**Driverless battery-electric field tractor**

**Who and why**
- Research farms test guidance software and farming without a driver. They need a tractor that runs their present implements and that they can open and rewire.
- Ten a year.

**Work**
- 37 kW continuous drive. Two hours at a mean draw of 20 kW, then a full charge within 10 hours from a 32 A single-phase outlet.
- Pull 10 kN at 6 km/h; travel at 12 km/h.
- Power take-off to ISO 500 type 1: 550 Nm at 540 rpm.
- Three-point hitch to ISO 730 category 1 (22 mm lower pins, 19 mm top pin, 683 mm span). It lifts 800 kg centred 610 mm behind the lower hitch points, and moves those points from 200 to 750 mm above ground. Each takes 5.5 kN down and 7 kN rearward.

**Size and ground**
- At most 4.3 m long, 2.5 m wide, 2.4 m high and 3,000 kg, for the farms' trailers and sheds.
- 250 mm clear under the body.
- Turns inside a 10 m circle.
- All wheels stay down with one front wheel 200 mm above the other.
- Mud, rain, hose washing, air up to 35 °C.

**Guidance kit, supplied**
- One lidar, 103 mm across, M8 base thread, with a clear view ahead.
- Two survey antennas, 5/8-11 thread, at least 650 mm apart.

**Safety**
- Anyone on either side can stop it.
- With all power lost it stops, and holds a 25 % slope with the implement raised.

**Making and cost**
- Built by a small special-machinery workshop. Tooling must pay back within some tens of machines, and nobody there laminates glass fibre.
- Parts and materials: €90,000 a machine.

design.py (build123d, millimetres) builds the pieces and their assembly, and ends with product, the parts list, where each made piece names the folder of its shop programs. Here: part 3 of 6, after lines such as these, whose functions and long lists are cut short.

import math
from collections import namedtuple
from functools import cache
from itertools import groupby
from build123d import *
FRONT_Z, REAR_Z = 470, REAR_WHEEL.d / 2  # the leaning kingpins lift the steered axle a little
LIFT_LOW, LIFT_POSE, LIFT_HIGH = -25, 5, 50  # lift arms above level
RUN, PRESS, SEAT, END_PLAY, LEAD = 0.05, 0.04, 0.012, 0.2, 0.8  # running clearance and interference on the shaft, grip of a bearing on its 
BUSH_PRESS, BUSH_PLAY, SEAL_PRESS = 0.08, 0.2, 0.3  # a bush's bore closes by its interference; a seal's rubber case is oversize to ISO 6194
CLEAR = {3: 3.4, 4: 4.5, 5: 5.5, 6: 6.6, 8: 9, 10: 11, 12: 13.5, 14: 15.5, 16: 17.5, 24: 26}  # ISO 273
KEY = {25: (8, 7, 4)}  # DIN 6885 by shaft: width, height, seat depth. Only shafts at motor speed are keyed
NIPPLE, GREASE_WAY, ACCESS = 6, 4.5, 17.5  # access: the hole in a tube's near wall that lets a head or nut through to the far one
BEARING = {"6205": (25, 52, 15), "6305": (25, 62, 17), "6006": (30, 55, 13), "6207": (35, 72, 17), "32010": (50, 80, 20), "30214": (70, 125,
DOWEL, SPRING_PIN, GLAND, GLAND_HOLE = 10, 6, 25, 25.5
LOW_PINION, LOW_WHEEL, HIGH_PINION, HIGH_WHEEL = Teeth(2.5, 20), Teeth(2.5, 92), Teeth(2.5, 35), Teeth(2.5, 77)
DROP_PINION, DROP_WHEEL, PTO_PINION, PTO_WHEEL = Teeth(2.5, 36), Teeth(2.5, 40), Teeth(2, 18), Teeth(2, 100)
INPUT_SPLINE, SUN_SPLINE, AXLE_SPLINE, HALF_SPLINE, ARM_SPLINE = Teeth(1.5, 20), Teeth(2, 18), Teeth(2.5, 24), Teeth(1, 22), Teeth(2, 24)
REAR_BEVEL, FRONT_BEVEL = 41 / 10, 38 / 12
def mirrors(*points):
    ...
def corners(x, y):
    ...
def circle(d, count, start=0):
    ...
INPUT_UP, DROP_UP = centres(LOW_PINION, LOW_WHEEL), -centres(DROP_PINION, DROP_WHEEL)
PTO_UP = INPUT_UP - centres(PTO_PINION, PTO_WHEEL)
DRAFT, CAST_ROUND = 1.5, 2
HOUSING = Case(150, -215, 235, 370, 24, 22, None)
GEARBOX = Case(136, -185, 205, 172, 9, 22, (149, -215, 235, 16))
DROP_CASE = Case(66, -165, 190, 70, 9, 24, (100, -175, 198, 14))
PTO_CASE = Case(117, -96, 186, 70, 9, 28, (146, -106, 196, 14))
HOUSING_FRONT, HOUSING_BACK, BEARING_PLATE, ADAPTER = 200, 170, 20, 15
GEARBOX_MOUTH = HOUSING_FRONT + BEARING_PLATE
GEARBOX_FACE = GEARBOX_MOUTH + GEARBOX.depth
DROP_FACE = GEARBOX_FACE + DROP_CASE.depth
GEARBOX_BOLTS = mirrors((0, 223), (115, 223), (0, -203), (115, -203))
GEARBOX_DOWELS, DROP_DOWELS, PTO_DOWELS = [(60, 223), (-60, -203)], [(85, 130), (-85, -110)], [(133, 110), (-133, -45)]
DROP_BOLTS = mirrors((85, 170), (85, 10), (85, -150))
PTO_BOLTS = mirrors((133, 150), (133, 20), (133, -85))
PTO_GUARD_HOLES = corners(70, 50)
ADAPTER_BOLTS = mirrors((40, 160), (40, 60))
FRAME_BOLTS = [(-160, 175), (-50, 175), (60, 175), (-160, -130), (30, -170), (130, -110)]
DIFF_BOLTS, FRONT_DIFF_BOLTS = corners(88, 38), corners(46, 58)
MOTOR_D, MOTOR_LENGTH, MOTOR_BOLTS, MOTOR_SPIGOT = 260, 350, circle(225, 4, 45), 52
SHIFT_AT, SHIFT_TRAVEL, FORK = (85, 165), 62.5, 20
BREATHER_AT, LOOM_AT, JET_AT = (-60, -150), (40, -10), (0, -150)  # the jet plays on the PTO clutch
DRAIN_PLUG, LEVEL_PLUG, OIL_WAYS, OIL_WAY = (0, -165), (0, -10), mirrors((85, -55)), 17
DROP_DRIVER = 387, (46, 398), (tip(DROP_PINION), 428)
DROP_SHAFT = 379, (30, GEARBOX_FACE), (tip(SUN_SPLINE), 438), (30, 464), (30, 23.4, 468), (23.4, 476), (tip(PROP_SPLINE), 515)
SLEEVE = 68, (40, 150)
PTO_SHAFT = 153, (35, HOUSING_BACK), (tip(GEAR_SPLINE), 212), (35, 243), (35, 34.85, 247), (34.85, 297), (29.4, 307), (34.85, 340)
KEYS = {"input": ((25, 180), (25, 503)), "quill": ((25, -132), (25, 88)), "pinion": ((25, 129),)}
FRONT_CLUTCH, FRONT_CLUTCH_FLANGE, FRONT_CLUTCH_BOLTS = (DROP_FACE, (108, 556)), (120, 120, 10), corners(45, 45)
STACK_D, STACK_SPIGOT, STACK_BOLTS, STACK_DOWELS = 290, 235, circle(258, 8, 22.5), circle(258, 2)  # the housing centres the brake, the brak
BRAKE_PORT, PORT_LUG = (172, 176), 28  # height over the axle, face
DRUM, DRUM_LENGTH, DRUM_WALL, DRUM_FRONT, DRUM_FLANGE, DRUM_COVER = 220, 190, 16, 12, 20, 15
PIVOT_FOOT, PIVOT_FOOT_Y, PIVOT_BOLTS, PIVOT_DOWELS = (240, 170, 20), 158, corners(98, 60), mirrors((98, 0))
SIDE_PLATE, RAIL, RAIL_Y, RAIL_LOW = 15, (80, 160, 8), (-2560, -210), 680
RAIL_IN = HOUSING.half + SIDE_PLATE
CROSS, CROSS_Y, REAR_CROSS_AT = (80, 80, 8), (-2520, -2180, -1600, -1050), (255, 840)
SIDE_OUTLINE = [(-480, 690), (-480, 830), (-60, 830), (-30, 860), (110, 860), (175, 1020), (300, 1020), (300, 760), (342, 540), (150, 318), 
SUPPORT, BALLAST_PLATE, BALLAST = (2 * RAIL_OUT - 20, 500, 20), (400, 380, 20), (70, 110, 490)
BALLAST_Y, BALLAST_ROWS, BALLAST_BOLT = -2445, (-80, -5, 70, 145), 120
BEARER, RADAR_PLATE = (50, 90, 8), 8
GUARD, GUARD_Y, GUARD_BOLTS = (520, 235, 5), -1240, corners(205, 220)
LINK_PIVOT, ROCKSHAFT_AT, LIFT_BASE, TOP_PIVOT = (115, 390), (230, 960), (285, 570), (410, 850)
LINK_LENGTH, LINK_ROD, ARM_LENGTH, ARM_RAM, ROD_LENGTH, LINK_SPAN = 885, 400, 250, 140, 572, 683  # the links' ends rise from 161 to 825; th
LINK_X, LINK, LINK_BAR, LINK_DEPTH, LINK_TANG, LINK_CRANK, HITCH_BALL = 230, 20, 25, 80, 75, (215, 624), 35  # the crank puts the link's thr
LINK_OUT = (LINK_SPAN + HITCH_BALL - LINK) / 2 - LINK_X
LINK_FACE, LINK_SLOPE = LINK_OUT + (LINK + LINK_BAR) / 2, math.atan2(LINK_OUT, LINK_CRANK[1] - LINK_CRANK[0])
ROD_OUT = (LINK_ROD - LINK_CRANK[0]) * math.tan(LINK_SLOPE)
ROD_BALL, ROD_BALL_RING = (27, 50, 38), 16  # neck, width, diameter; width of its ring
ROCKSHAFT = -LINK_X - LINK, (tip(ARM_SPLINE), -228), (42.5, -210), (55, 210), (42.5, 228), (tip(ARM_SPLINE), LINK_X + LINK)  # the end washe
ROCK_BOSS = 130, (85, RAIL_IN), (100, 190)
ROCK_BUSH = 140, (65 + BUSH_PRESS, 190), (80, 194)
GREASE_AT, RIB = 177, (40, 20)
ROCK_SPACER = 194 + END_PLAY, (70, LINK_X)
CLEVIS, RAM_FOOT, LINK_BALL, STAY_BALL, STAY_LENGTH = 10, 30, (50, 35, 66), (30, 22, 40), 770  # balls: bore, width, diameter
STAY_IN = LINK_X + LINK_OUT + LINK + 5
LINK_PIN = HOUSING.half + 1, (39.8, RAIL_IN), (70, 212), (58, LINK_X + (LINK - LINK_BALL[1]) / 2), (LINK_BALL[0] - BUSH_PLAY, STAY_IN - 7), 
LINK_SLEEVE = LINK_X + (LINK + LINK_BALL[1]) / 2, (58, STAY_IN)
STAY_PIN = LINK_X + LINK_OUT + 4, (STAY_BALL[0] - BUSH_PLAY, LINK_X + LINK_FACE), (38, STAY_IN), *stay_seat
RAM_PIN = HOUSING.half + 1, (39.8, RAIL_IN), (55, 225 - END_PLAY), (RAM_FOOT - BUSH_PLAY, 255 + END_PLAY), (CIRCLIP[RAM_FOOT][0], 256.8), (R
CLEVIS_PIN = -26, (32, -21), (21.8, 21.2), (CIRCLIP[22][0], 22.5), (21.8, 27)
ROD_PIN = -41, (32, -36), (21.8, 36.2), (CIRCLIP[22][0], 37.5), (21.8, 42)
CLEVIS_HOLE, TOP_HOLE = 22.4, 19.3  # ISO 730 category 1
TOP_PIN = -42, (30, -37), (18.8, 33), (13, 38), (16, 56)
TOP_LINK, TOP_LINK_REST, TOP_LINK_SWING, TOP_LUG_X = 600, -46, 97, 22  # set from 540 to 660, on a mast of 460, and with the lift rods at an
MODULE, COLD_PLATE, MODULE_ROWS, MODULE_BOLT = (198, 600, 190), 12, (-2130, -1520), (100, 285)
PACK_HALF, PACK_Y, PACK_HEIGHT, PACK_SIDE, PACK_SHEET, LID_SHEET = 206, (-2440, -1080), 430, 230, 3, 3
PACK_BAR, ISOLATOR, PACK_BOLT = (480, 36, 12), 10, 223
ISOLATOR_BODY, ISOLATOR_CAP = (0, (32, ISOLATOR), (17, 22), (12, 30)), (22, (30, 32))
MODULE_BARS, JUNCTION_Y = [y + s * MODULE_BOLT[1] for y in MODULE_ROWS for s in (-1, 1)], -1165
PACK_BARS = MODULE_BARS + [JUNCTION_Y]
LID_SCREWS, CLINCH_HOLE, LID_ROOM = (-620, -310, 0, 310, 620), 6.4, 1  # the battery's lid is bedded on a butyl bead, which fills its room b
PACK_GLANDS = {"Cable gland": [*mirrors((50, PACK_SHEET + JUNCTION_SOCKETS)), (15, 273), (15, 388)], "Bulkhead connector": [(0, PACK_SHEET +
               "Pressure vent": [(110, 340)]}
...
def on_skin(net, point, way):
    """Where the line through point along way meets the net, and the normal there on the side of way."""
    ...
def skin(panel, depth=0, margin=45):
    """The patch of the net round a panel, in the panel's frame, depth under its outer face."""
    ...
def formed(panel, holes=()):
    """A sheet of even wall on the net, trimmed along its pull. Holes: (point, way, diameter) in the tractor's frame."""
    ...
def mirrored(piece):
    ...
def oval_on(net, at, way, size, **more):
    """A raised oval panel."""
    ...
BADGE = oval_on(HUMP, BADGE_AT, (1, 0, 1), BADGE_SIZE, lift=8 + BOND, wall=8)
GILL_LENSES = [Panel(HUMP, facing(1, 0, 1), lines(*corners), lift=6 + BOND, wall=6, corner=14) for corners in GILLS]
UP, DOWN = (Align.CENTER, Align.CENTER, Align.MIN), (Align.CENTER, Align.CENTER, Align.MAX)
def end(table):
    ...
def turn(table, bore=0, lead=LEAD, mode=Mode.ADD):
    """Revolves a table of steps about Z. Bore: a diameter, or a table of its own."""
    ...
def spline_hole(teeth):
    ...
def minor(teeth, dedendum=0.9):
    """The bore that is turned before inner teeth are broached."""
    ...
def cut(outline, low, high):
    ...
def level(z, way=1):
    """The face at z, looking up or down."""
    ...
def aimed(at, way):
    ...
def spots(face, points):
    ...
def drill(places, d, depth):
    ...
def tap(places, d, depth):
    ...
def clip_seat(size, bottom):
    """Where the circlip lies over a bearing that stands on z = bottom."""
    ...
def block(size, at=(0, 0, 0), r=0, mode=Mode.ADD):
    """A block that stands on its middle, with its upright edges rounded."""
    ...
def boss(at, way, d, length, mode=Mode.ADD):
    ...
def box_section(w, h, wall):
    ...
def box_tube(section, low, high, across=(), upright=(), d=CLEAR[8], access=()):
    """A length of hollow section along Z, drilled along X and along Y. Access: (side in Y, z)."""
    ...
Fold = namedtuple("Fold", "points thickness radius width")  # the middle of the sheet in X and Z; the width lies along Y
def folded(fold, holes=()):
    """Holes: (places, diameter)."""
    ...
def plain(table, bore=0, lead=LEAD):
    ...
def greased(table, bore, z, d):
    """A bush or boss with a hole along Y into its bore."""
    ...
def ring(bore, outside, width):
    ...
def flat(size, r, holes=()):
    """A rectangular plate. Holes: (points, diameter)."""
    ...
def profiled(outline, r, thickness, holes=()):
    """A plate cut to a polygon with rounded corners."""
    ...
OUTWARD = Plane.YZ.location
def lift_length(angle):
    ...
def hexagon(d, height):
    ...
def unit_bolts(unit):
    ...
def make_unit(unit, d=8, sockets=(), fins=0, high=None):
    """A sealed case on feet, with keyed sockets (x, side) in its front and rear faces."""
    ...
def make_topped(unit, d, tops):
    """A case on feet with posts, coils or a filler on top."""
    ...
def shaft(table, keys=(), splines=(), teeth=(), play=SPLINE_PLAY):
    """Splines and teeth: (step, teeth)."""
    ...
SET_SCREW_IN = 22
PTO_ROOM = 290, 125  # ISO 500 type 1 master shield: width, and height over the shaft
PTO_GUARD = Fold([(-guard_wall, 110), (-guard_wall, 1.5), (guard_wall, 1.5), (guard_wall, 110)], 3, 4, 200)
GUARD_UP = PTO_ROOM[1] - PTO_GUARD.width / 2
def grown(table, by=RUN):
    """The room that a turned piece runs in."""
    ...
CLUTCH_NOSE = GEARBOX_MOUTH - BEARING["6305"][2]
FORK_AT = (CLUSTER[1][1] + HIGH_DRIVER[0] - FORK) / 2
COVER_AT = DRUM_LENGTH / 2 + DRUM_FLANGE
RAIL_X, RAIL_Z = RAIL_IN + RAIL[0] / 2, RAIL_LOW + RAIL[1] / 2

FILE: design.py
def make_rail(side):
    """Z runs forward from the rear axle."""
    top, bottom = (lambda x, y, way=way: aimed((side * (abs(x) - RAIL_X), way * RAIL[1] / 2, -y), (0, way, 0)) for way in (1, -1))
    with BuildPart() as part:
        add(box_tube(RAIL, -RAIL_Y[1], -RAIL_Y[0]))
        drill([top(PACK_BOLT, y) for y in PACK_BARS], 8, RAIL[2])
        drill([top(x, DECK_Y + y) for x, y in DECK_BOLTS if x > 0] + [bottom(x, GUARD_Y + y) for x, y in GUARD_BOLTS if x > 0], 8, RAIL[2])
        drill([aimed((side * RAIL[0] / 2, z - RAIL_Z, -y), (side, 0, 0)) for y in (NOSE_HOOP_Y, BONNET_HOOP_Y) for z in FRONT_HOOP_BOLTS], 8, RAIL[2])
    return part.part


def make_crossmember():
    return box_tube(CROSS, -RAIL_IN, RAIL_IN)


def make_front_crossmember():
    with BuildPart() as part:
        add(make_crossmember())
        drill([aimed((10, CROSS[1] / 2, s * RADIATOR_BOLT), (0, 1, 0)) for s in (1, -1)], 8, CROSS[2])
    return part.part


def make_rear_crossmember():
    return box_tube(CROSS, -HOUSING.half, HOUSING.half)


def make_side_plate():
    holes = [([(0, REAR_Z)], STACK_D + 14), ([(y, REAR_Z + up) for y, up in FRAME_BOLTS], CLEAR[16]), ([LINK_PIVOT, LIFT_BASE], 40), ([ROCKSHAFT_AT], ROCK_BOSS[1][0] + 0.4)]
    with BuildPart() as part:
        add(profiled(SIDE_OUTLINE, 20, SIDE_PLATE, holes))
        block((PORT_LUG + 8, 2 * PORT_LUG + 8, SIDE_PLATE), (0, REAR_Z + BRAKE_PORT[0] - PORT_LUG / 2, 0), 8, Mode.SUBTRACT)
    return part.part


def make_side_plate_rib():
    """Carries the ram's offset thrust from its pin to the rockshaft's boss."""
    low, high = RAM_PIN[2][0] / 2 + 0.5, math.dist(LIFT_BASE, ROCKSHAFT_AT) - ROCK_BOSS[2][0] / 2 - 0.5
    return profiled([(low, 0, 0), (high, 0, 0), (high, 22), (high - 60, RIB[0]), (low, RIB[0])], 5, RIB[1])


PIVOT_Y = {-1: -(DRUM_LENGTH / 2 + DRUM_FRONT), 1: COVER_AT + DRUM_COVER}
SUPPORT_BOLTS, SUPPORT_DOWELS = ([(x, y + way * PIVOT_FOOT_Y) for way in PIVOT_Y for x, y in points] for points in (PIVOT_BOLTS, PIVOT_DOWELS))
BALLAST_BOLTS = mirrors(*[(BALLAST_BOLT, y) for y in BALLAST_ROWS])


def make_axle_support():
    return flat(SUPPORT, 20, [(SUPPORT_BOLTS, CLEAR[16]), (SUPPORT_DOWELS, DOWEL)])


def make_ballast_plate():
    return flat(BALLAST_PLATE, 20, [(BALLAST_BOLTS, 16), ([(x, y + COOLANT_PUMP.at[1] - BALLAST_Y) for x, y in unit_bolts(COOLANT_PUMP)], 8)])


def make_ballast_block():
    with BuildPart() as part:
        Box(*BALLAST)
        drill([aimed((0, BALLAST[1] / 2, s * BALLAST_BOLT), (0, 1, 0)) for s in (1, -1)], CLEAR[16], BALLAST[1])
    return part.part


def make_radar_plate():
    return profiled([(-78, 510), (78, 510), (78, RAIL_LOW - 4), (-78, RAIL_LOW - 4)], 8, RADAR_PLATE, [([(x, RADAR.at[1]) for x, _ in unit_bolts(RADAR)], 6)])


def bearer(hoop, more=()):
    with BuildPart() as part:
        add(box_tube(BEARER, -hoop.half - 20, hoop.half + 20))
        drill([aimed((BEARER[0] / 2, y, z), (1, 0, 0)) for z, y in [*corners(hoop.half, 20), *more]], 8, BEARER[2])
    return part.part


def make_main_bearer():
    return bearer(MAIN_HOOP, [(x - FUSE_BOX.at[0], y) for x, y in unit_bolts(FUSE_BOX)])


def make_rear_bearer():
    return bearer(REAR_HOOP)


BELLY_GUARD = Fold([(-230, -2.5), (-170, -2.5), (-100, -GUARD[1] - 20), (100, -GUARD[1] - 20), (170, -2.5), (230, -2.5)], GUARD[2], 6, GUARD[0])


def make_belly_guard():
    return folded(BELLY_GUARD, [(spots(level(0), GUARD_BOLTS), CLEAR[8])])


# ---------------------------------------------------------------- hitch
def make_rockshaft():
    with BuildPart() as part:
        add(shaft(ROCKSHAFT, splines=[(1, ARM_SPLINE), (5, ARM_SPLINE)]))
        tap([level(ROCKSHAFT[0], -1)(0, 0), level(end(ROCKSHAFT))(0, 0)], 16, 30)
    return part.part


def make_rockshaft_boss():
    return greased(ROCK_BOSS, 65, GREASE_AT, NIPPLE)


def make_rockshaft_bush():
    return greased(ROCK_BUSH, 55 + BUSH_PRESS + BUSH_PLAY, GREASE_AT, GREASE_WAY)


def make_rockshaft_spacer():
    return plain(ROCK_SPACER, 55.1)


def make_lift_arm():
    outline = [(-44, -44, 38), (ARM_LENGTH + 36, -34), (ARM_LENGTH + 36, 34), (-44, 44, 38)]
    with BuildPart() as part:
        add(profiled(outline, 30, LINK, [([(0, 0)], minor(ARM_SPLINE)), ([(ARM_RAM, 0)], CLEVIS_HOLE), ([(ARM_LENGTH, 0)], BALL_SEAT + 0.3)]))
        cut(spline_hole(ARM_SPLINE), 0, LINK)
    return part.part


def make_link_pin():
    return plain(LINK_PIN)


def make_ram_pin():
    return plain(RAM_PIN)


def make_clevis_pin():
    return plain(CLEVIS_PIN)


def make_rod_pin():
    return plain(ROD_PIN)


def make_top_link_pin():
    return plain(TOP_PIN)


# Links, lift rods and stabilisers all end in balls. With its stabiliser's pin drawn a link swings 90 each way, over an implement's pins or behind a plough.
LOWER_LINK = Fold([(LINK_TANG, LINK / 2), (LINK_CRANK[0], LINK / 2), (LINK_CRANK[1], LINK_OUT + LINK / 2), (LINK_LENGTH + 38, LINK_OUT + LINK / 2)], LINK_BAR, 3 * LINK_BAR, LINK_DEPTH)
BALL_SEAT, ROD_SEAT = 42, Pos(LINK_ROD, 0, LINK / 2 + ROD_OUT) * Rot(Y=-math.degrees(LINK_SLOPE))


def make_lower_link():
    outer = level(LINK_FACE)
    with BuildPart() as part:
        add(folded(LOWER_LINK, [([ROD_SEAT * Pos(Z=LINK_BAR / 2)], BALL_SEAT + 0.3), ([outer(LINK_LENGTH, 0)], BALL_SEAT + 0.3), ([outer(STAY_LENGTH, 0)], STAY_BALL[0])]))
        fillet(part.edges().filter_by(Axis.Z).group_by(Axis.X)[-1], 35)
    return part.part


def make_swivel_ball(bore, width, d):
    with BuildPart() as part:
        Sphere(d / 2)
        Box(d + 1, d + 1, width, mode=Mode.INTERSECT)
        Hole(bore / 2)
    return part.part


def make_link_eye():
    with BuildPart() as part:
        Cylinder(50, 28)
        Box(LINK_TANG, LINK_DEPTH, LINK, align=(Align.MIN, Align.CENTER, Align.CENTER))
        Sphere((LINK_BALL[2] + RUN) / 2, mode=Mode.SUBTRACT)
    return part.part


STAY_BAR, STAY_LOCK = 24, 520


def make_stabiliser_tube():
    with BuildPart() as part:
        Cylinder(30, 16)
        Box(60, 28, 14, align=(Align.MIN, Align.CENTER, Align.CENTER))
        boss((50, 0, 0), (1, 0, 0), 34, STAY_LOCK - 20)
        boss((70, 0, 0), (1, 0, 0), STAY_BAR + RUN, STAY_LOCK, Mode.SUBTRACT)
        boss((STAY_LOCK, -26, 0), (0, 1, 0), 12, 52)  # locking pin
        Sphere((STAY_BALL[2] + RUN) / 2, mode=Mode.SUBTRACT)
    return part.part


def make_stabiliser_bar():
    with BuildPart() as part:
        Cylinder(26, STAY_BALL[1])
        Box(60, 18, 14, align=(Align.MAX, Align.CENTER, Align.CENTER))
        boss((-50, 0, 0), (-1, 0, 0), STAY_BAR, 320)
        boss((STAY_LOCK - STAY_LENGTH, -26, 0), (0, 1, 0), 12, 52, Mode.SUBTRACT)
        Hole(STAY_BALL[0] / 2)
    return part.part


def make_stabiliser_pin():
    return plain(STAY_PIN)


def make_link_sleeve():
    return plain(LINK_SLEEVE, (LINK_SLEEVE[0], (LINK_BALL[0], STAY_IN - 6), (STAY_BALL[0], STAY_IN)))


def make_ball_end():
    with BuildPart() as part:
        Cylinder(BALL_SEAT / 2, LINK)
        Sphere(math.hypot(HITCH_BALL, CLEVIS_HOLE) / 2)
        Hole(CLEVIS_HOLE / 2)
    return part.part


def make_rod_ball_ring():
    with BuildPart() as part:
        Cylinder(BALL_SEAT / 2, ROD_BALL_RING)
        Sphere((ROD_BALL[2] + RUN) / 2, mode=Mode.SUBTRACT)
    return part.part


def make_rod_ball():
    neck, width, d = ROD_BALL
    with BuildPart() as part:
        Sphere(d / 2)
        Cylinder(neck / 2, width)
        Hole(CLEVIS_HOLE / 2)
    return part.part


RAM_FORK, LIFT_BAR, CLEVIS_THROAT, CLEVIS_END, CLEVIS_BLOCK = LINK + 1, ROD_BALL[1] + 1, 70, 125, (40, 30)
rod_end, rod_neck = ROD_LENGTH / 2 - CLEVIS_THROAT, ROD_LENGTH / 2 - CLEVIS_END - 20
LIFT_ROD = -rod_end, (16, -rod_neck), (13, 5 - rod_neck), (22, rod_neck - 5), (13, rod_neck), (16, rod_end)  # at its shortest; each clevis screws out 30 to level the implement


def make_lift_rod():
    return plain(LIFT_ROD)


def make_clevis_block():
    with BuildPart() as part:
        Box(LIFT_BAR, *CLEVIS_BLOCK)
        drill([aimed((0, CLEVIS_BLOCK[0] / 2, 0), (0, 1, 0))], 16, CLEVIS_BLOCK[0])
    return part.part


def make_clevis_cheek():
    return profiled([(-25, -25, 22), (CLEVIS_END, -18), (CLEVIS_END, 18), (-25, 25, 22)], 6, CLEVIS, [([(0, 0)], CLEVIS_HOLE)])


def make_lift_barrel():
    low = lift_length(LIFT_LOW)
    with BuildPart() as part:
        turn((20, (26, 38), (62, low - 104)))
        boss((-15, 0, 0), (1, 0, 0), 52, 30)
        boss((-15, 0, 0), (1, 0, 0), RAM_FOOT, 30, Mode.SUBTRACT)
        turn((46, (50, 66 + lift_length(LIFT_HIGH) - low), (28 + RUN, low)), lead=0, mode=Mode.SUBTRACT)
    return part.part


def make_lift_piston():
    low = lift_length(LIFT_LOW)
    with BuildPart() as part:
        turn((46 - low, (50 - RUN, 66 - low), (28, -98)), lead=0)
        with BuildSketch(Plane.YZ):
            Polygon((-15, -102), (15, -102), (20, -20), (20, 22), (-20, 22), (-20, -20), align=None)
        extrude(amount=RAM_FORK / 2 + CLEVIS, both=True)
        block((RAM_FORK, 40, 127), (0, 0, -92), mode=Mode.SUBTRACT)
        boss((-25, 0, 0), (1, 0, 0), 22, 50, Mode.SUBTRACT)
    return part.part


TOP_REST = 75


def make_top_link_lug():
    back = REAR_CROSS_AT[0] + CROSS[0] / 2 - TOP_PIVOT[0]
    return profiled([(back, -36, 0), (22, -84), (54, -84), (54, 86), (18, 86), (back, 16, 0)], 8, SIDE_PLATE, [([(0, 0)], TOP_HOLE)])


def make_top_link_rest():
    return ring(0, 16, 2 * TOP_LUG_X)


def make_top_link():
    with BuildPart() as part:
        turn((15, (24, 120), (32, TOP_LINK - 120), (24, TOP_LINK - 15)))
        boss((-60, 0, TOP_LINK / 2), (1, 0, 0), 10, 120)
        for z in (0, TOP_LINK):
            boss((-14, 0, z), (1, 0, 0), 54, 28)
            boss((END_PLAY - TOP_LUG_X, 0, z), (1, 0, 0), 30, 2 * (TOP_LUG_X - END_PLAY))
            boss((-25, 0, z), (1, 0, 0), 19, 50, Mode.SUBTRACT)
    return part.part


# ---------------------------------------------------------------- battery and electrics
pack_wall, lid_wall = PACK_HALF - PACK_SHEET / 2, PACK_HALF + LID_SHEET / 2
PACK_MID = sum(PACK_Y) / 2
PACK_CASE = Fold([(-pack_wall, PACK_SIDE), (-pack_wall, 1.5), (pack_wall, 1.5), (pack_wall, PACK_SIDE)], PACK_SHEET, 4, PACK_Y[1] - PACK_Y[0])
PACK_LID = Fold([(-lid_wall, PACK_SIDE - PACK_HEIGHT - 32), (-lid_wall, 3.5), (lid_wall, 3.5), (lid_wall, PACK_SIDE - PACK_HEIGHT - 32)], LID_SHEET, 3, PACK_CASE.width + 2 * PACK_SHEET)
MODULE_BOLTS = mirrors(*[(MODULE_BOLT[0], y) for y in MODULE_BARS])


def lid_screws(x, z):
    return [aimed((s * x, y, z - 18), (s, 0, 0)) for s in (1, -1) for y in LID_SCREWS]


def make_battery_case():
    floor = lambda x, y: level(PACK_SHEET)(x, y - PACK_MID)
    return folded(PACK_CASE, [(spots(floor, MODULE_BOLTS + mirrors((MODULE_BOLT[0], JUNCTION_Y))), CLEAR[8]), (lid_screws(PACK_HALF, PACK_SIDE), CLINCH_HOLE)])


def battery_end(*holes):
    half = PACK_HALF - LID_ROOM
    return profiled([(-half, 0, 7), (half, 0, 7), (half, PACK_HEIGHT + 2), (-half, PACK_HEIGHT + 2)], 3, PACK_SHEET, holes)


def make_battery_front():
    return battery_end()


def make_battery_back():
    return battery_end(*[(points, GLAND_HOLE) for points in PACK_GLANDS.values()])


def make_battery_lid():
    return folded(PACK_LID, [(lid_screws(PACK_HALF + LID_SHEET, PACK_SIDE - PACK_HEIGHT), CLEAR[5])])


def make_battery_bar():
    return flat(PACK_BAR, 5, [(mirrors((PACK_BOLT, 0)), ISOLATOR_BODY[2][0]), (mirrors((MODULE_BOLT[0], 0)), 8)])


def make_cold_plate():
    return flat((2 * MODULE[0], MODULE[1], COLD_PLATE), 10, [(corners(*MODULE_BOLT), CLEAR[8])])


def make_module():
    w, length, h = MODULE
    with BuildPart() as part:
        block(MODULE, r=6)
        block((60, length, 34), (-w / 2, 0, h - 34), mode=Mode.SUBTRACT)  # terminal gallery
        for s in (1, -1):
            boss((14 - w / 2, s * 240, h - 34), (0, 0, 1), 18, 8)
        drill(spots(level(h), [(0, MODULE_BOLT[1]), (0, -MODULE_BOLT[1])]), CLEAR[8], h)
    return part.part


COMPUTER_BOLTS = [(x + COMPUTER.at[0], y) for x, y in unit_bolts(COMPUTER)]

def make_deck():
    taps = [(x + u.at[0], y + u.at[1] - DECK_Y) for u in UNITS.values() for x, y in unit_bolts(u)] + [(EARTH_STUD[0], EARTH_STUD[1] - DECK_Y)]
    under_box = lambda points: [(x + BOX_AT[0], y + BOX_AT[1] - DECK_Y) for x, y in points]
    with BuildPart() as part:
        add(flat(DECK, 40, [(DECK_BOLTS, CLEAR[8]), (taps + under_box(BOX_BOLTS), 8), (under_box(COMPUTER_BOLTS), 6)]))
        for x, y, w, h in DECK_WAYS:
            block((w, h, DECK[2]), (x, y - DECK_Y, 0), 15, Mode.SUBTRACT)
    return part.part


BOX_TRAY = Fold([(-BOX[0] / 2 - BOX_FLANGE, BOX[2] - 1.5), (-BOX[0] / 2, BOX[2] - 1.5), (-BOX[0] / 2, 1.5), (BOX[0] / 2, 1.5), (BOX[0] / 2, BOX[2] - 1.5), (BOX[0] / 2 + BOX_FLANGE, BOX[2] - 1.5)], BOX_SHEET, 4, BOX[1])
BOX_LID_SCREWS = corners(BOX[0] / 2 + BOX_FLANGE - 11, 80)
BOARD_POSTS = [(x + BOARD_AT[0], y + BOARD_AT[1]) for x, y in BOARD_HOLES]


def make_control_tray():
    floor = level(BOX_SHEET)
    return folded(BOX_TRAY, [(spots(floor, BOX_BOLTS), CLEAR[8]), (spots(floor, BOARD_POSTS), STANDOFF_D), (spots(floor, COMPUTER_BOLTS), CLEAR[6]), (spots(level(BOX[2]), BOX_LID_SCREWS), CLINCH_HOLE)])


def make_control_box_end():
    half, top = (BOX[0] + BOX_SHEET) / 2, BOX[2] / 2
    return profiled([(-half, -top), (half, -top), (half + 16, top), (-half - 16, top)], 4, BOX_SHEET, [([(x, 0) for x in BOX_GLANDS], GLAND_HOLE)])


def make_control_box_lid():
    return flat((BOX[0] + 2 * BOX_FLANGE, BOX[1] + 16, BOX_LID), 5, [(BOX_LID_SCREWS, CLEAR[5])])


def make_lid_gasket():
    with BuildPart() as part:
        block((BOX[0] + 32, BOX[1] + 13, FOAM))
        block((BOX[0] + 12, BOX[1] - 7, FOAM), mode=Mode.SUBTRACT)
    return part.part


def make_control_board():
    return flat(BOARD, BOARD_CORNER, [(BOARD_HOLES, 3.2)])


FAN_SCREWS = [(x, RADIATOR[2] / 2 + 10 + z) for x, z in corners(140, 140)]


COWL = Fold([(s * (RADIATOR[0] / 2 + 1), z) for s, z in ((-1, 70), (-1, RADIATOR[2] + 4), (1, RADIATOR[2] + 4), (1, 70))], 2, 3, 68)


def cowl_screws(proud, y=0):
    return [aimed((s * (RADIATOR[0] / 2 + proud), y, z), (s, 0, 0)) for s in (1, -1) for z in COWL_SCREWS]


def make_radiator_cowl():
    return folded(COWL, [(cowl_screws(COWL.thickness, COWL_AHEAD), CLEAR[6]), ([level(COWL.points[1][1] + 1)(FILLER_AT[0], FILLER_AT[1] + COWL_AHEAD)], 30)])


def make_radiator_baffle():
    half, top, thickness = BAFFLE
    return profiled([(-half, 10), (half, 10), (half, top), (-half, top)], 20, thickness, [(FAN_SCREWS, CLEAR[6]), ([(0, RADIATOR[2] / 2 + 10)], 270)])


def make_chiller_shelf():
    return flat(CHILLER_SHELF, 15, [(unit_bolts(CHILLER), 8)])


def make_chiller():
    with BuildPart() as part:
        add(make_unit(CHILLER, 8, [(-150, -1), (-110, -1), (-40, -1), (100, -1)]))
        boss((0, CHILLER.size[1] / 2, CHILLER.size[2] / 2), (0, 1, 0), 220, 20)  # the condenser's fan blows out under the tail
    return part.part


def make_service_plate():
    return flat(SERVICE_PLATE, 5, [(unit_bolts(SERVICE), 8)])


ACCUMULATOR_PORT = aimed((UNITS["Valve block"].size[0] / 2, 0, 70), (1, 0, 0))


def make_valve_block():
    with BuildPart() as part:
        add(make_topped(UNITS["Valve block"], 45, [(-58, 0), (0, 0), (58, 0)]))
        drill([ACCUMULATOR_PORT], 16, 16)
    return part.part


def make_radiator():
    with BuildPart() as part:
        block(RADIATOR, r=6)
        block((RADIATOR[0] - 40, RADIATOR_FOOT + 12, FOOT), (0, RADIATOR_FOOT / 2 + 6, 0))
        boss((*FILLER_AT, RADIATOR[2]), (0, 0, 1), 26, 22)  # pressure cap
        drill(spots(level(FOOT), mirrors((RADIATOR_BOLT, RADIATOR_FOOT))), CLEAR[8], FOOT)
        drill([aimed((x, RADIATOR[1] / 2, z), (0, 1, 0)) for x, z in FAN_SCREWS] + cowl_screws(0), 6, 12)
        with Locations((0, 0, 45)), GridLocations(16, 1, 16, 1):
            Box(8, RADIATOR[1], 260, align=UP, mode=Mode.SUBTRACT)
    return part.part


def make_fan():
    with BuildPart() as part:
        add(flat((304, 304, 4), 12, [(corners(140, 140), CLEAR[6]), ([(0, 0)], 270)]))
        turn((0, (280, 40)), 270, 0)
        Cylinder(45, 55, align=UP)
        with Locations((0, 0, 22)), PolarLocations(89, 7):
            Box(96, 34, 3, rotation=(30, 0, 0))
    return part.part


# ---------------------------------------------------------------- hoops
SQUARE = (TUBE, TUBE, TUBE_WALL)
STRINGER_X = FRONT_HOOP.half + TUBE
RIDGE_Z = MAIN_HOOP.top - TUBE


def hoop(size, bolts_across, bolts, across=(), along=(), upright=()):
    """Stands in the XZ plane. Across and along are heights of stud holes in both legs."""
    sideways = lambda heights: [aimed((s * (size.half + TUBE / 2), 0, z), (s, 0, 0)) for s in (1, -1) for z in heights]
    lengthways = lambda heights: [aimed((s * size.half, TUBE / 2, z), (0, 1, 0)) for s in (1, -1) for z in heights]
    feet = (sideways if bolts_across else lengthways)(bolts)
    with BuildPart() as part:
        with BuildLine(Plane.XZ):
            FilletPolyline((size.half, size.foot), (size.half, size.top), (-size.half, size.top), (-size.half, size.foot), radius=size.radius)
        sweep(Pos(size.half, 0, size.foot) * box_section(*SQUARE))
        drill(feet, CLEAR[8], TUBE)
        drill(feet + [level(size.top - TUBE / 2, -1)(0, 0)] * (0 in upright), ACCESS, TUBE_WALL)
        drill(sideways(across) + lengthways(along) + spots(level(size.top + TUBE / 2), mirrors(*[(x, 0) for x in upright])), CLEAR[8], TUBE)
    return part.part


def make_front_hoop():
    return hoop(FRONT_HOOP, True, FRONT_HOOP_BOLTS, [CHEEK_LOW_STUD], NOSE_STUDS, (0, BONNET_STUD))


def make_main_hoop():
    return hoop(MAIN_HOOP, False, MAIN_HOOP_BOLTS, FLANK_STUDS + DISPLAY_STUDS, upright=[SHELL_STUD])


def make_rear_hoop():
    return hoop(REAR_HOOP, False, REAR_HOOP_BOLTS, upright=[SHELL_STUD])


def make_stringer():
    return box_tube(SQUARE, *STRINGER_Y, across=CHEEK_STUDS)


def make_wing_arm():
    return box_tube(SQUARE, STRINGER_X + TUBE / 2, WING_RAIL_X + TUBE / 2, upright=[WING_RAIL_X], access=[(-1, WING_RAIL_X)])


def make_wing_rail():
    return box_tube(SQUARE, *WING_RAIL_Y, upright=WING_STUDS + WING_ARMS, access=[(1, y) for y in WING_ARMS])


def outrigger(rail, stud):
    return box_tube(SQUARE, rail + TUBE / 2, stud + TUBE / 2, upright=[stud])


def make_wing_outrigger():
    return outrigger(WING_RAIL_X, WING_OUTRIGGER[0])


def make_fender_outrigger():
    return outrigger(FENDER_RAIL_X, FENDER_OUTRIGGER[0])


def make_fender_arm():
    return box_tube(SQUARE, REAR_HOOP.half + TUBE / 2, FENDER_RAIL_X - TUBE / 2)


def make_fender_rail():
    return box_tube(SQUARE, *FENDER_RAIL_Y, upright=FENDER_STUDS)


def make_flank_stay():
    return box_tube(SQUARE, MAIN_HOOP_Y + TUBE / 2, MAIN_HOOP_Y + TUBE / 2 + FLANK_STAY[0], across=[FLANK_STAY_STUD, DISPLAY_STAY_STUD])


TAIL_STAY_END = REAR_HOOP_Y + TUBE / 2 + TAIL_STAY[0]


def make_tail_stay():
    return box_tube(SQUARE, REAR_HOOP_Y + TUBE / 2, TAIL_STAY_END)


def make_button_stay():
    return box_tube(SQUARE, BUTTON_STUD - 20, MAIN_HOOP_Y + TUBE / 2, across=[BUTTON_STUD])


def make_shell_stay():
    return box_tube(SQUARE, BONNET_HOOP_Y + TUBE / 2, SHELL_STAY[1] + 20, upright=[SHELL_STAY[1]])


def make_waist_rail():
    return box_tube(SQUARE, MAIN_HOOP_Y + TUBE / 2, WAIST_END, upright=SHOULDER_STUDS)


def make_waist_arm():
    return box_tube(SQUARE, REAR_HOOP.half + TUBE / 2, WAIST_RAIL[0] - TUBE / 2)


def make_waist_tab():
    return profiled([(-15, 5), (-15, -TAB_HOLES[0] - 11), (15, -TAB_HOLES[0] - 11), (15, 5)], 5, TAB, [([(0, -TAB_HOLES[0])], CLEAR[8])])


def make_ridge_tube():
    return box_tube(SQUARE, *RIDGE_Y, upright=GNSS_Y, access=[(-1, y) for y in GNSS_Y])


def make_stud_tab():
    return profiled([(-18, 17), (-18, -TAB_HOLES[1] - 16), (18, -TAB_HOLES[1] - 16), (18, 17)], 5, TAB, [([(0, -z) for z in TAB_HOLES], CLEAR[8])])


def make_wing_tab():
    x, z = WING_RAIL_X, WING_RAIL_Z + 17
    return profiled([(x - 18, z), (450, 1075), (490, 1009), (525, 1009), (658, 1052), (658, 1080), (x + 18, z)], 8, TAB, [(WING_TAB_HOLES, CLEAR[8])])


def make_fender_tab():
    x, z = FENDER_RAIL_X, FENDER_RAIL_Z + 17
    return profiled([(x - 18, z), (x - 18, 1185), (675, 1142), (807, 1153), (807, 1185), (x + 18, z)], 8, TAB, [(FENDER_TAB_HOLES, CLEAR[8])])


def make_mount_stud(length):
    with BuildPart() as part:
        Sphere(7)
        Cylinder(4, length, align=DOWN)
    return part.part


def make_mount_foot():
    with BuildPart() as part:
        turn((-2, (20, 36, PAD_HEIGHT - 5), (36, PAD_HEIGHT)), lead=0)
        Sphere(7, mode=Mode.SUBTRACT)
    return part.part


GNSS_POST = RIDGE_Z + TUBE / 2, (22, GNSS_Z), (12.5, GNSS_Z + 5), (15.875, GNSS_Z + 18)  # 5/8-11 UNC
LIDAR_SEAT = LIDAR_Z - 14, (90, 105, LIDAR_Z - 6), (105, LIDAR_Z)
LIDAR_POST = FRONT_HOOP.top + TUBE / 2, (22, LIDAR_SEAT[0]), (6, LIDAR_SEAT[0] + 3), (8, LIDAR_Z + 10)


def post(table):
    with BuildPart() as part:
        turn(table)
        tap([level(table[0], -1)(0, 0)], 8, 19)
    return part.part


def make_antenna_post():
    return post(GNSS_POST)


def make_lidar_post():
    return post(LIDAR_POST)


def make_lidar_seat():
    return plain(LIDAR_SEAT, CLEAR[8], lead=0)


def make_lidar():
    with BuildPart() as part:
        turn((0, (103, 18), (99, 56), (103, 68), (103, 92, 72)))
        drill([level(0, -1)(0, 0)], 8, 13)
    return part.part


def make_antenna():
    with BuildPart() as part:
        with BuildSketch(Plane.XZ):
            with BuildLine():
                Polyline((0, 54), (0, 0), (20, 0), (24, 12), (74, 24), (74, 32))
                TangentArc((0, 54), (74, 32), tangent=(1, 0))
            make_face()
        revolve(axis=Axis.Z)
        drill([level(0, -1)(0, 0)], 15.875, 22)
    return part.part


def make_aerial_base():
    with BuildPart() as part:
        turn((-18, (10, 0), (26, 4), (26, 18, 15)), lead=0)
        with Locations((0, 0, PAD_HEIGHT)):
            Sphere(7, mode=Mode.SUBTRACT)
    return part.part


def make_aerial(table):
    with BuildPart() as part:
        Sphere(7)
        turn(table, lead=0)
    return part.part


def make_display():
    with BuildPart() as part:
        block(DISPLAY, (MAIN_HOOP_Y - DISPLAY_Y, 0, 0), 8)
    return part.part


def make_plug(head, bore=0):
    with BuildPart() as part:
        hexagon(16, head)
        Cylinder(8, 14, align=DOWN)
        if bore:
            Hole(bore / 2)
    return part.part


def make_lamp(d, shank, height):
    with BuildPart() as part:
        turn((-LAMP_SHANK, (shank, 0), (d, height / 2), (d, 0.6 * d, height)), lead=0)
    return part.part


# ---------------------------------------------------------------- body
AERIAL_SEATS = [on_skin(BODY, p, (0, 0, 1)) for p in AERIALS + [WHIP_AT]]
ROOF_SEATS = [on_skin(BODY, (x, y, 1670), (0, 0, 1)) for x, y in ROOF_STUDS]
LAMP_SEATS = [on_skin(FRONT, p, (0, -1, 0)) for p in PROJECTORS + LEDS]
STOP_SEAT, INLET_SEAT, HINGE_SEAT, LOCK_SEAT = (on_skin(HUMP, at, (1, 0, 0)) for at in (STOP_AT, INLET_AT, HINGE_AT, LOCK_AT))
INLET = Panel(HUMP, ASIDE, [[(INLET_AT[0], INLET_AT[1] + y, INLET_AT[2] + z) for y, z in circle(112, 16) + [(56, 0)]]])
INLET_RING = Panel(HUMP, ASIDE, [[(INLET_AT[0], INLET_AT[1] + y, INLET_AT[2] + z) for y, z in circle(190, 16) + [(95, 0)]]], lift=WALL + BOND)
SLOTTED_CHEEK = CHEEK._replace(windows=[Panel(WELL, ASIDE, lines(*[(400, y + a, STRINGER_Z + b) for a, b in circle(54, 4, 45)]), corner=7) for y in WING_ARMS])
SCREEN_FLANK = FLANK._replace(windows=(HATCH_WINDOW, SCREEN, INLET))


def post_hole(net, y):
    return on_skin(net, (0, y, 1700 if y > BONNET_SEAM else 1420), (0, 0, 1))[0], Vector(0, 0, 1), 25 if y < BONNET_SEAM else 32


SHELL_HOLES = [post_hole(BODY, y) for y in GNSS_Y] + [(*seat, 10.5) for seat in AERIAL_SEATS] + [(*seat, CLEAR[8]) for seat in ROOF_SEATS]
BONNET_HOLES = [post_hole(BODY, NOSE_HOOP_Y), (*on_skin(BODY, LIDAR_LEAD, (0, 0, 1)), 10)]
ROOF_HOLES, FLANK_HOLES = [post_hole(ROOF_PANEL.net, GNSS_Y[1])], [(*STOP_SEAT, 22.5)]
LAMP_HOLES, RING_HOLES = [(*seat, 10.2) for seat in LAMP_SEATS], [(*INLET_SEAT, INLET_D + 0.2)]
INSET_HOLES = [(*on_skin(FRONT, p, (0, -1, 0)), CLEAR[5]) for p in INSET_SCREWS]
TAIL_HOLES, WING_HOLES, FENDER_HOLES = ([(*on_skin(net, p, (0, way, 0)), LENS_LAMP[2][0] + 0.5) for p in lamps] for net, lamps, way in ((BODY, TAIL_LAMPS, 1), (WING_BAND, WING_LAMPS, -1), (FENDER_BAND, FENDER_LAMPS, 1)))


def make_nose():
    return formed(NOSE, INSET_HOLES)


def make_shield():
    return formed(SHIELD)


def make_inset_panel():
    return formed(INSET, INSET_HOLES)


def make_radar_cover():
    return formed(RADAR_COVER)


@cache
def make_headlamp_lens_left():
    return formed(HEADLAMP, LAMP_HOLES)


def make_headlamp_lens_right():
    return mirrored(make_headlamp_lens_left())


@cache
def make_cheek_left():
    return formed(SLOTTED_CHEEK)


def make_cheek_right():
    return mirrored(make_cheek_left())


def make_flank_left():
    return formed(FLANK, FLANK_HOLES)


def make_flank_right():
    return mirrored(formed(SCREEN_FLANK, FLANK_HOLES))


@cache
def make_hatch_left():
    return formed(HATCH, [(*LOCK_SEAT, 22.5)])


def make_hatch_right():
    return mirrored(make_hatch_left())


def make_hinge_base():
    """Z stands on the flank, X runs over the hatch."""
    x, z = HINGE_PIN
    with BuildPart() as part:
        block((18, 36, 1), (x - 6, 0, 0.1), 2)
        for way in (1, -1):
            boss((x, way * 8.05, z), (0, way, 0), 8.6, 9)
            block((3, 8, 12), (x - 2.05, way * 12.5, 1))  # stop
        boss((x, -9, z), (0, 1, 0), 3 - RUN, 18)
    return part.part


def make_hinge_leaf():
    x, z = HINGE_PIN
    with BuildPart() as part:
        block((16, 36, 1.5), (8, 0, WALL + 0.25), 2)
        block((6, 15, 1.5), (x + 3, 0, WALL + 0.25))
        boss((x, -8, z), (0, 1, 0), 7.6, 16)
        boss((x, -8, z), (0, 1, 0), 3, 16, Mode.SUBTRACT)
    return part.part


LOCK_PLUG = -8.2, (10, -4), (14, 3), (12, 7.5)
TONGUE_SCREW = level(LOCK_PLUG[0] - 2, -1)(0, 0)


def make_lock_barrel():
    with BuildPart() as part:
        turn((-8, (22, WALL + BOND), (28, 7)))
        turn(grown(LOCK_PLUG), lead=0, mode=Mode.SUBTRACT)
    return part.part


def make_lock_plug():
    with BuildPart() as part:
        turn(LOCK_PLUG, lead=0)
        block((4.5, 4.5, 1.8), (0, 0, LOCK_PLUG[0] - 1.8))
        drill([TONGUE_SCREW], 3, 8)
        block((1.5, 7, 3), (0, 0, 5), mode=Mode.SUBTRACT)  # keyhole
    return part.part


def make_lock_tongue():
    with BuildPart() as part:
        block((36, 14, 2), (10, 0, LOCK_PLUG[0] - 2), 3)
        block((6, 8, 3.4), (24, 0, LOCK_PLUG[0]))
        block((4.6, 4.6, 2), (0, 0, LOCK_PLUG[0] - 2), mode=Mode.SUBTRACT)
    return part.part


def make_screen_glass():
    return mirrored(formed(SCREEN))


def make_screen_bezel():
    return mirrored(formed(BEZEL))


def make_inlet_ring():
    return mirrored(formed(INLET_RING, RING_HOLES))


def make_bonnet():
    return formed(BONNET, BONNET_HOLES)


def make_upper_shell():
    return formed(UPPER_SHELL, SHELL_HOLES)


def make_roof_panel():
    return formed(ROOF_PANEL, ROOF_HOLES)


def make_tail_cover():
    return formed(TAIL, TAIL_HOLES)


def make_work_lamp_lens():
    return formed(WORK_LENS)


def make_tail_lamp_lens():
    return formed(TAIL_LENS)


@cache
def make_front_wing_left():
    return formed(FRONT_WING)


def make_front_wing_right():
    return mirrored(make_front_wing_left())


@cache
def make_wing_lamp_carrier_left():
    return formed(WING_CARRIER, WING_HOLES)


def make_wing_lamp_carrier_right():
    return mirrored(make_wing_lamp_carrier_left())


@cache
def make_wing_lens_left():
    return formed(WING_LENS)


def make_wing_lens_right():
    return mirrored(make_wing_lens_left())


@cache
def make_rear_fender_left():
    return formed(REAR_FENDER)


def make_rear_fender_right():
    return mirrored(make_rear_fender_left())


@cache
def make_fender_lamp_carrier_left():
    return formed(FENDER_CARRIER, FENDER_HOLES)


def make_fender_lamp_carrier_right():
    return mirrored(make_fender_lamp_carrier_left())


@cache
def make_fender_lens_left():
    return formed(FENDER_LENS)


def make_fender_lens_right():
    return mirrored(make_fender_lens_left())


@cache
def make_badge_plinth_left():
    return formed(BADGE)


def make_badge_plinth_right():
    return mirrored(make_badge_plinth_left())


@cache
def make_gill_lens(k, side=1):
    return formed(GILL_LENSES[k]) if side > 0 else mirrored(make_gill_lens(k))


def rib_seat(k):
    return oval_on(BODY, BROW_RIBS[k], (0, 0, 1), (200, 200), lift=BOND)


@cache
def make_brow_rib(k, side=1):
    if side < 0:
        return mirrored(make_brow_rib(k))
    length, width, height = BROW_RIB
    radius, seat = (width**2 + height**2) / (2 * height), rib_seat(k)
    at, out = on_skin(BODY, BROW_RIBS[k], (0, 0, 1))
    bed = Plane(seat.frame.location.inverse() * Plane(at - out * (radius - height), out.cross(Vector(1, 0, 0)), out).location)
    with BuildPart() as part:
        with BuildSketch(bed):
            Ellipse(length * radius / width, radius)
            split(bisect_by=Plane.XZ)
        revolve(axis=Axis(bed.origin, bed.x_dir))
        add(max(part.part.solid().split(skin(seat), Keep.BOTH), key=lambda half: half.center().Z), mode=Mode.REPLACE)
    return part.part


# ---------------------------------------------------------------- places, bodies and order of assembly
PLACES, BODIES, JOINS, JOINTS, COUPLES, LOOPS, GROUPS = {}, {"frame": []}, [], [], [], [], []
LEFT, REAR, TOP = Vector(1, 0, 0), Vector(0, 1, 0), Vector(0, 0, 1)
SIDES = {1: "left", -1: "right"}


def axis_of(place):
    return Plane(place).z_dir


def copy_of(piece, place, body):
    PLACES.setdefault(piece, []).append(place)
    BODIES.setdefault(body, []).append(f"{piece}-{len(PLACES[piece])}")
    return BODIES[body][-1]


class Bench:
    """What is put together in one place, step by step."""

    def __init__(self, name=None, body="frame"):
        self.name, self.body, self.steps = name, body, []

    def step(self, copies, way, travel):
        move = {} if way is None else {"path": [list(leg) for leg in way]} if isinstance(way, list) else {"from": list(way), "travel": travel}
        self.steps.append({"put": copies, **move})

    def put(self, piece, places, way=None, travel=80, body=None, **joins):
        """Places one copy or several; weld=, press= or glue= name what they are joined to."""
        copies = [copy_of(piece, p, body or self.body) for p in (places if isinstance(places, list) else [places])]
        self.step(copies, way, travel)
        for kind, others in joins.items():
            JOINS.extend([copy, other, kind] for copy in copies for other in (others if isinstance(others, list) else [others]))
        return copies if isinstance(places, list) else copies[0]

    def unit(self, parts, way=None, travel=80):
        copies = [copy_of(piece, place, body or self.body) for piece, place, body in parts]
        self.step(copies, way, travel)
        return copies

    def screw(self, piece, places, travel=None, body=None):
        return self.put(piece, places, axis_of(places[0]), travel or int(piece.rpartition("x")[2]) + 2, body)

    def bearing(self, size, place, way, shaft, seat, turning, fixed="frame", travel=80):
        inner, outer = self.unit([(f"Bearing {size} inner ring", place, turning), (f"Bearing {size} outer ring", place, fixed)], way, travel)
        JOINS.extend([race, other, "press"] for race, other in ((inner, shaft), (outer, seat)) if other)  # the ball bearings' outer rings are a push fit in H7, between shoulders and circlips
        return inner, outer

    def clip(self, size, place, travel=80):
        self.put(f"Bore circlip {BEARING[size][1]}", place * Pos(Z=clip_seat(size, 0)), axis_of(place), travel)

    def keys(self, place, seats, body=None):
        for d, z in seats:
            self.put(f"Key {KEY[d][0]}x{KEY[d][1]}", place * Pos(d / 2 - KEY[d][2], 0, z), Plane(place).x_dir, 8, body)

    def take(self, group, way=None, travel=80):
        GROUPS.append({"group": group.name, "steps": group.steps})
        self.step(["@" + group.name], way, travel)


def joint(name, on, at, axis, kind="hinge", moves=None, **more):
    JOINTS.append({"name": name, "type": kind, "on": on, "moves": moves or name, "at": list(at), "axis": list(axis), **more})


def couple(follows, drive, ratio, follower, driver, **more):
    COUPLES.append({"follows": follows, "drive": drive, "ratio": ratio, "between": [follower, driver], **more})


def meshed(driver, angle, driven, toward):
    """The angle at which a gear meshes with its driver."""
    return toward + 180 + 180 / driven.count - (angle - toward) * driver.count / driven.count


def pointing(at, way, x_dir):
    return Location(Plane(at, x_dir, way))


def under(place, places):
    return [place * p for p in places]


def forward(up, angle=0, x=0):
    return pointing((x, 0, REAR_Z + up), -REAR, TOP) * Rot(Z=angle)


def aft(up, angle=0):
    return pointing((0, 0, REAR_Z + up), REAR, TOP) * Rot(Z=angle)


def across(x=0, y=0, z=0):
    return Pos(x, y, z) * OUTWARD


def ahead(x=0, y=0, z=0):
    return Pos(x, y, z) * AHEAD.location


def astern(x=0, y=0, z=0):
    return Pos(x, y, z) * ASTERN.location


def sideways(side, y=0, z=0):
    return Pos(0, y, z) * Rot(Z=90 - 90 * side) * OUTWARD


def slab(side, inner, thickness, y=0, z=0):
    """A plate that stands along the tractor on either side."""
    return across(inner if side > 0 else -inner - thickness, y, z)


OUTPUT_PHASE = 180 * HIGH_PINION.count / (LOW_WHEEL.count * HIGH_PINION.count - HIGH_WHEEL.count * LOW_PINION.count)  # both ranges mesh
INPUT_PHASE, DROP_PHASE = meshed(LOW_WHEEL, OUTPUT_PHASE, LOW_PINION, 0) - 180, meshed(DROP_PINION, OUTPUT_PHASE, DROP_WHEEL, 180)
INPUT, OUTPUT, DROP = forward(INPUT_UP, INPUT_PHASE), forward(0, OUTPUT_PHASE), forward(DROP_UP, DROP_PHASE)


def fit_differential(bench, end, case, pinion, on, driver, way):
    cage, gears = f"{end.lower()} cage", [f"{end.lower()} side gear {SIDES[s]}" for s in SIDES]
    y, z = case.position.Y, case.position.Z
    parts = [(f"{end} differential case", case, on), (f"{end} bevel pinion", pinion, driver), (f"{end} differential cage", case * OUTWARD, cage)]
    bench.unit(parts + [(f"{end} side gear", sideways(s, y, z), body) for s, body in zip(SIDES, gears)], way)
    joint(cage, on, case.position, LEFT)
    for side, body in zip(SIDES, gears):
        joint(body, on, (side * 45, y, z), LEFT)

def fit_transaxle(line):
    face, core = ahead(0, -HOUSING_FRONT, REAR_Z), Bench("gear train")
    plate = core.put("Bearing plate", face)
    fit_differential(core, "Rear", ahead(0, 0, REAR_Z) * Rot(Z=180), OUTPUT, "frame", "output shaft", REAR)  # crown wheel on the right: going forward, the PTO turns clockwise seen from behind
    core.screw("Cap screw M12x30", under(face, spots(level(-12, -1), DIFF_BOLTS)))
    shift = forward(SHIFT_AT[1], x=SHIFT_AT[0])
    core.unit([("Shift actuator", shift, "frame"), ("Shift rod", shift, "shift fork")], REAR, 100)
    primary = Bench("input shaft", "motor")
    first = primary.put("Input shaft", INPUT)
    JOINS.append([primary.bearing("6305", INPUT * Pos(Z=CLUTCH_NOSE), REAR, first, None, "motor")[1], plate, "press"])
    core.take(primary, -REAR)
    core.keys(INPUT, KEYS["input"][:1], "motor")
    lay = Bench("output shaft", "output shaft")
    second = lay.put("Output shaft", OUTPUT)
    lay.put("Low gear", OUTPUT, REAR, 120)
    lay.put("Gear spacer", OUTPUT, -REAR, 180)
    lay.put("High gear", OUTPUT, -REAR, 120)
    JOINS.append([lay.bearing("6207", OUTPUT * Pos(Z=GEARBOX_MOUTH - 17), REAR, second, None, "output shaft")[1], plate, "press"])
    core.take(lay, -REAR, 380)
    slider = Bench("cluster and fork")
    slider.put("High pinion", INPUT, -REAR, body="cluster", press=slider.put("Cluster gear", INPUT, body="cluster"))
    fork = ahead(0, -FORK_AT, REAR_Z + INPUT_UP) * Rot(Z=math.degrees(math.atan2(SHIFT_AT[1] - INPUT_UP, SHIFT_AT[0])))
    slider.put("Shift fork", fork, Plane(fork).x_dir, body="shift fork")
    core.take(slider, -REAR, 310)
    core.put("Nut M10", shift * Pos(Z=FORK_AT + FORK), -REAR, 20, "shift fork")
    core.unit([("Clutch drum", INPUT, "motor"), ("Clutch hub", INPUT, "motor")], REAR, 50)
    tail, quill = aft(INPUT_UP, -INPUT_PHASE), Bench("quill", "motor")
    quill.put("PTO quill", tail)
    quill.keys(tail, KEYS["quill"])
    quill.put("Quill sleeve", tail, REAR)
    quill.screw("Set screw M8x8", [tail * aimed((-12.5 - 8, 0, SLEEVE[0] + SET_SCREW_IN), (-1, 0, 0))])
    core.take(quill, REAR)

    housing = line.put("Centre housing", astern(0, -HOUSING_FRONT, REAR_Z))
    line.put("Dowel 10x50", under(face, spots(level(-15), GEARBOX_DOWELS)), -REAR, press=housing)
    line.take(core, -REAR, 380)
    gearbox = line.put("Gearbox case", ahead(0, -GEARBOX_MOUTH, REAR_Z), -REAR, 320)
    nose = ahead(0, 0, REAR_Z)
    line.screw("Cap screw M12x55", under(nose, spots(level(GEARBOX_MOUTH + GEARBOX.flange[3]), GEARBOX_BOLTS)))
    line.bearing("6205", INPUT * Pos(Z=GEARBOX_FACE - GEARBOX.floor), -REAR, first, gearbox, "motor", travel=170)
    line.clip("6205", INPUT * Pos(Z=GEARBOX_FACE - GEARBOX.floor), 170)
    line.bearing("6207", OUTPUT * Pos(Z=GEARBOX_FACE - GEARBOX.floor), -REAR, second, gearbox, "output shaft")
    line.clip("6207", OUTPUT * Pos(Z=GEARBOX_FACE - GEARBOX.floor))
    line.put("Drop pinion", OUTPUT, -REAR, body="output shaft")
    line.put("Circlip 28", OUTPUT * Pos(Z=end(DROP_DRIVER)), -REAR, 15, "output shaft")
    drop = Bench("drop shaft", "propeller shaft")
    third = drop.put("Drop shaft", DROP)
    drop.put("Drop gear", DROP, REAR)
    JOINS.append([drop.bearing("6006", DROP * Pos(Z=DROP_SHAFT[0]), REAR, third, None, drop.body)[1], gearbox, "press"])
    line.take(drop, -REAR)
    line.put("Dowel 10x30", under(nose, spots(level(GEARBOX_FACE - 16), DROP_DOWELS)), -REAR, press=gearbox)
    case = line.put("Drop case", ahead(0, -GEARBOX_FACE, REAR_Z), -REAR, 150)
    line.screw("Cap screw M10x35", under(nose, spots(level(GEARBOX_FACE + DROP_CASE.flange[3]), DROP_BOLTS)))
    line.bearing("6006", DROP * Pos(Z=DROP_FACE - DROP_CASE.floor), -REAR, third, case, drop.body)
    line.clip("6006", DROP * Pos(Z=DROP_FACE - DROP_CASE.floor))
    line.screw("Oil plug", [nose * level(DROP_FACE)(*LEVEL_PLUG)], 20)
    line.put("Seal 30x55", DROP * Pos(Z=DROP_FACE - 7), -REAR, press=case)
    line.put("Seal 25x52", INPUT * Pos(Z=DROP_FACE - 15), -REAR, 90, press=case)
    # Springs engage the front drive, so that all four wheels brake; the board opens it beyond 15 degrees of lock and on firm ground. It is drawn engaged
    clutch = ahead(0, 0, REAR_Z + DROP_UP)
    line.unit([("Front clutch case", clutch, "frame"), ("Front clutch hub", DROP, drop.body), ("Front clutch shaft", DROP, drop.body)], -REAR)
    line.screw("Cap screw M8x25", under(clutch, spots(level(DROP_FACE + FRONT_CLUTCH_FLANGE[2]), FRONT_CLUTCH_BOLTS)))
    line.keys(INPUT, KEYS["input"][1:], "motor")
    adapter = ahead(0, -DROP_FACE, REAR_Z + INPUT_UP)
    line.put("Motor adapter", adapter, -REAR)
    line.screw("Cap screw M10x20", under(nose, spots(level(DROP_FACE + ADAPTER - 10.5), ADAPTER_BOLTS)))
    line.unit([("Motor stator", adapter * Pos(Z=ADAPTER), "frame"), ("Motor rotor", INPUT * Pos(Z=DROP_FACE + ADAPTER), "motor")], -REAR)
    line.screw("Bolt M10x30", under(adapter, spots(level(0, -1), MOTOR_BOLTS)))

    pinion = Bench("PTO pinion", "motor")
    small = pinion.put("PTO pinion", tail)
    JOINS.append([pinion.bearing("6305", tail * Pos(Z=HOUSING_BACK - BEARING["6305"][2]), -REAR, small, None, "motor")[1], housing, "press"])
    pinion.keys(tail, KEYS["pinion"])
    line.take(pinion, REAR)
    stub, pto = aft(PTO_UP, meshed(PTO_PINION, -INPUT_PHASE, PTO_WHEEL, 180)), Bench("PTO shaft", "pto")
    large = pto.put("PTO shaft", stub)
    pto.put("PTO gear", stub, -REAR)
    JOINS.append([pto.bearing("6207", stub * Pos(Z=PTO_SHAFT[0]), -REAR, large, None, "pto")[1], housing, "press"])
    line.take(pto, REAR)
    back, floor = astern(0, HOUSING_BACK, REAR_Z), HOUSING_BACK + PTO_CASE.depth - PTO_CASE.floor
    line.put("Dowel 10x30", under(back, spots(level(-16), PTO_DOWELS)), REAR, press=housing)
    case = line.put("PTO case", back, REAR, 190)
    line.screw("Cap screw M10x30", under(back, spots(level(PTO_CASE.flange[3]), PTO_BOLTS)))
    line.bearing("6305", tail * Pos(Z=floor), REAR, small, case, "motor")
    line.bearing("6207", stub * Pos(Z=floor), REAR, large, case, "pto", travel=140)
    line.clip("6305", tail * Pos(Z=floor))
    line.clip("6207", stub * Pos(Z=floor), 130)
    line.put("Seal 35x72", stub * Pos(Z=floor + PTO_CASE.floor - 7), REAR, 120, press=case)
    line.put("End cap 62", tail * Pos(Z=floor + PTO_CASE.floor - 7), REAR, press=case)
    guard, shield = back * Pos(0, PTO_UP, PTO_CASE.depth), Bench("PTO shield")
    shield.put("PTO guard roof", guard * Pos(0, PTO_ROOM[1], PTO_GUARD.points[0][1] / 2) * Rot(X=-90), TOP, weld=shield.put("PTO guard", guard * Pos(Y=GUARD_UP)))
    line.take(shield, REAR, 120)
    line.screw("Cap screw M8x20", under(guard, spots(level(3), PTO_GUARD_HOLES)))
    line.screw("Oil plug", [back * Pos(*DRAIN_PLUG)], 20)
    fit_unit(line, "Lube pump", LUBE_PUMP, back, "Cap screw M6x20")
    for piece, (x, y) in (("Breather", BREATHER_AT), ("Loom gland", LOOM_AT), ("Oil jet", JET_AT)):
        line.screw(piece, [Pos(x, y, REAR_Z + HOUSING.high - (y + HOUSING_FRONT - 14) * math.tan(math.radians(DRAFT)) + 1)], 25)

    joint("motor", "frame", (0, -GEARBOX_FACE, REAR_Z + INPUT_UP), -REAR)
    joint("output shaft", "frame", (0, -GEARBOX_MOUTH, REAR_Z), -REAR)
    joint("propeller shaft", "frame", (0, -DROP_FACE, FRONT_Z), -REAR)
    joint("pto", "frame", (0, floor, REAR_Z + PTO_UP), -REAR)
    joint("range shift", "frame", (shift * Pos(Z=HOUSING_FRONT)).position, -REAR, "slide", "shift fork", range=[0, SHIFT_TRAVEL])
    joint("cluster", "motor", (INPUT * Pos(Z=FORK_AT)).position, -REAR, "slide", range=[0, SHIFT_TRAVEL])
    LOOPS.append({"between": ["shift fork", "cluster"], "at": list((INPUT * Pos(Z=FORK_AT + FORK / 2)).position), "axis": list(REAR)})
    couple("output shaft", "rear cage", REAR_BEVEL, "Rear bevel pinion-1", "Rear differential cage-1", unit=True)
    couple("motor", "output shaft", -LOW_WHEEL.count / LOW_PINION.count, "Cluster gear-1", "Low gear-1")
    couple("propeller shaft", "output shaft", -DROP_PINION.count / DROP_WHEEL.count, "Drop gear-1", "Drop pinion-1")
    couple("pto", "motor", -PTO_PINION.count / PTO_WHEEL.count, "PTO gear-1", "PTO pinion-1")


SHELF = Pos(0, REAR_HOOP_Y - (TUBE + BEARER[0]) / 2, (sum(REAR_HOOP_BOLTS) + BEARER[1]) / 2)
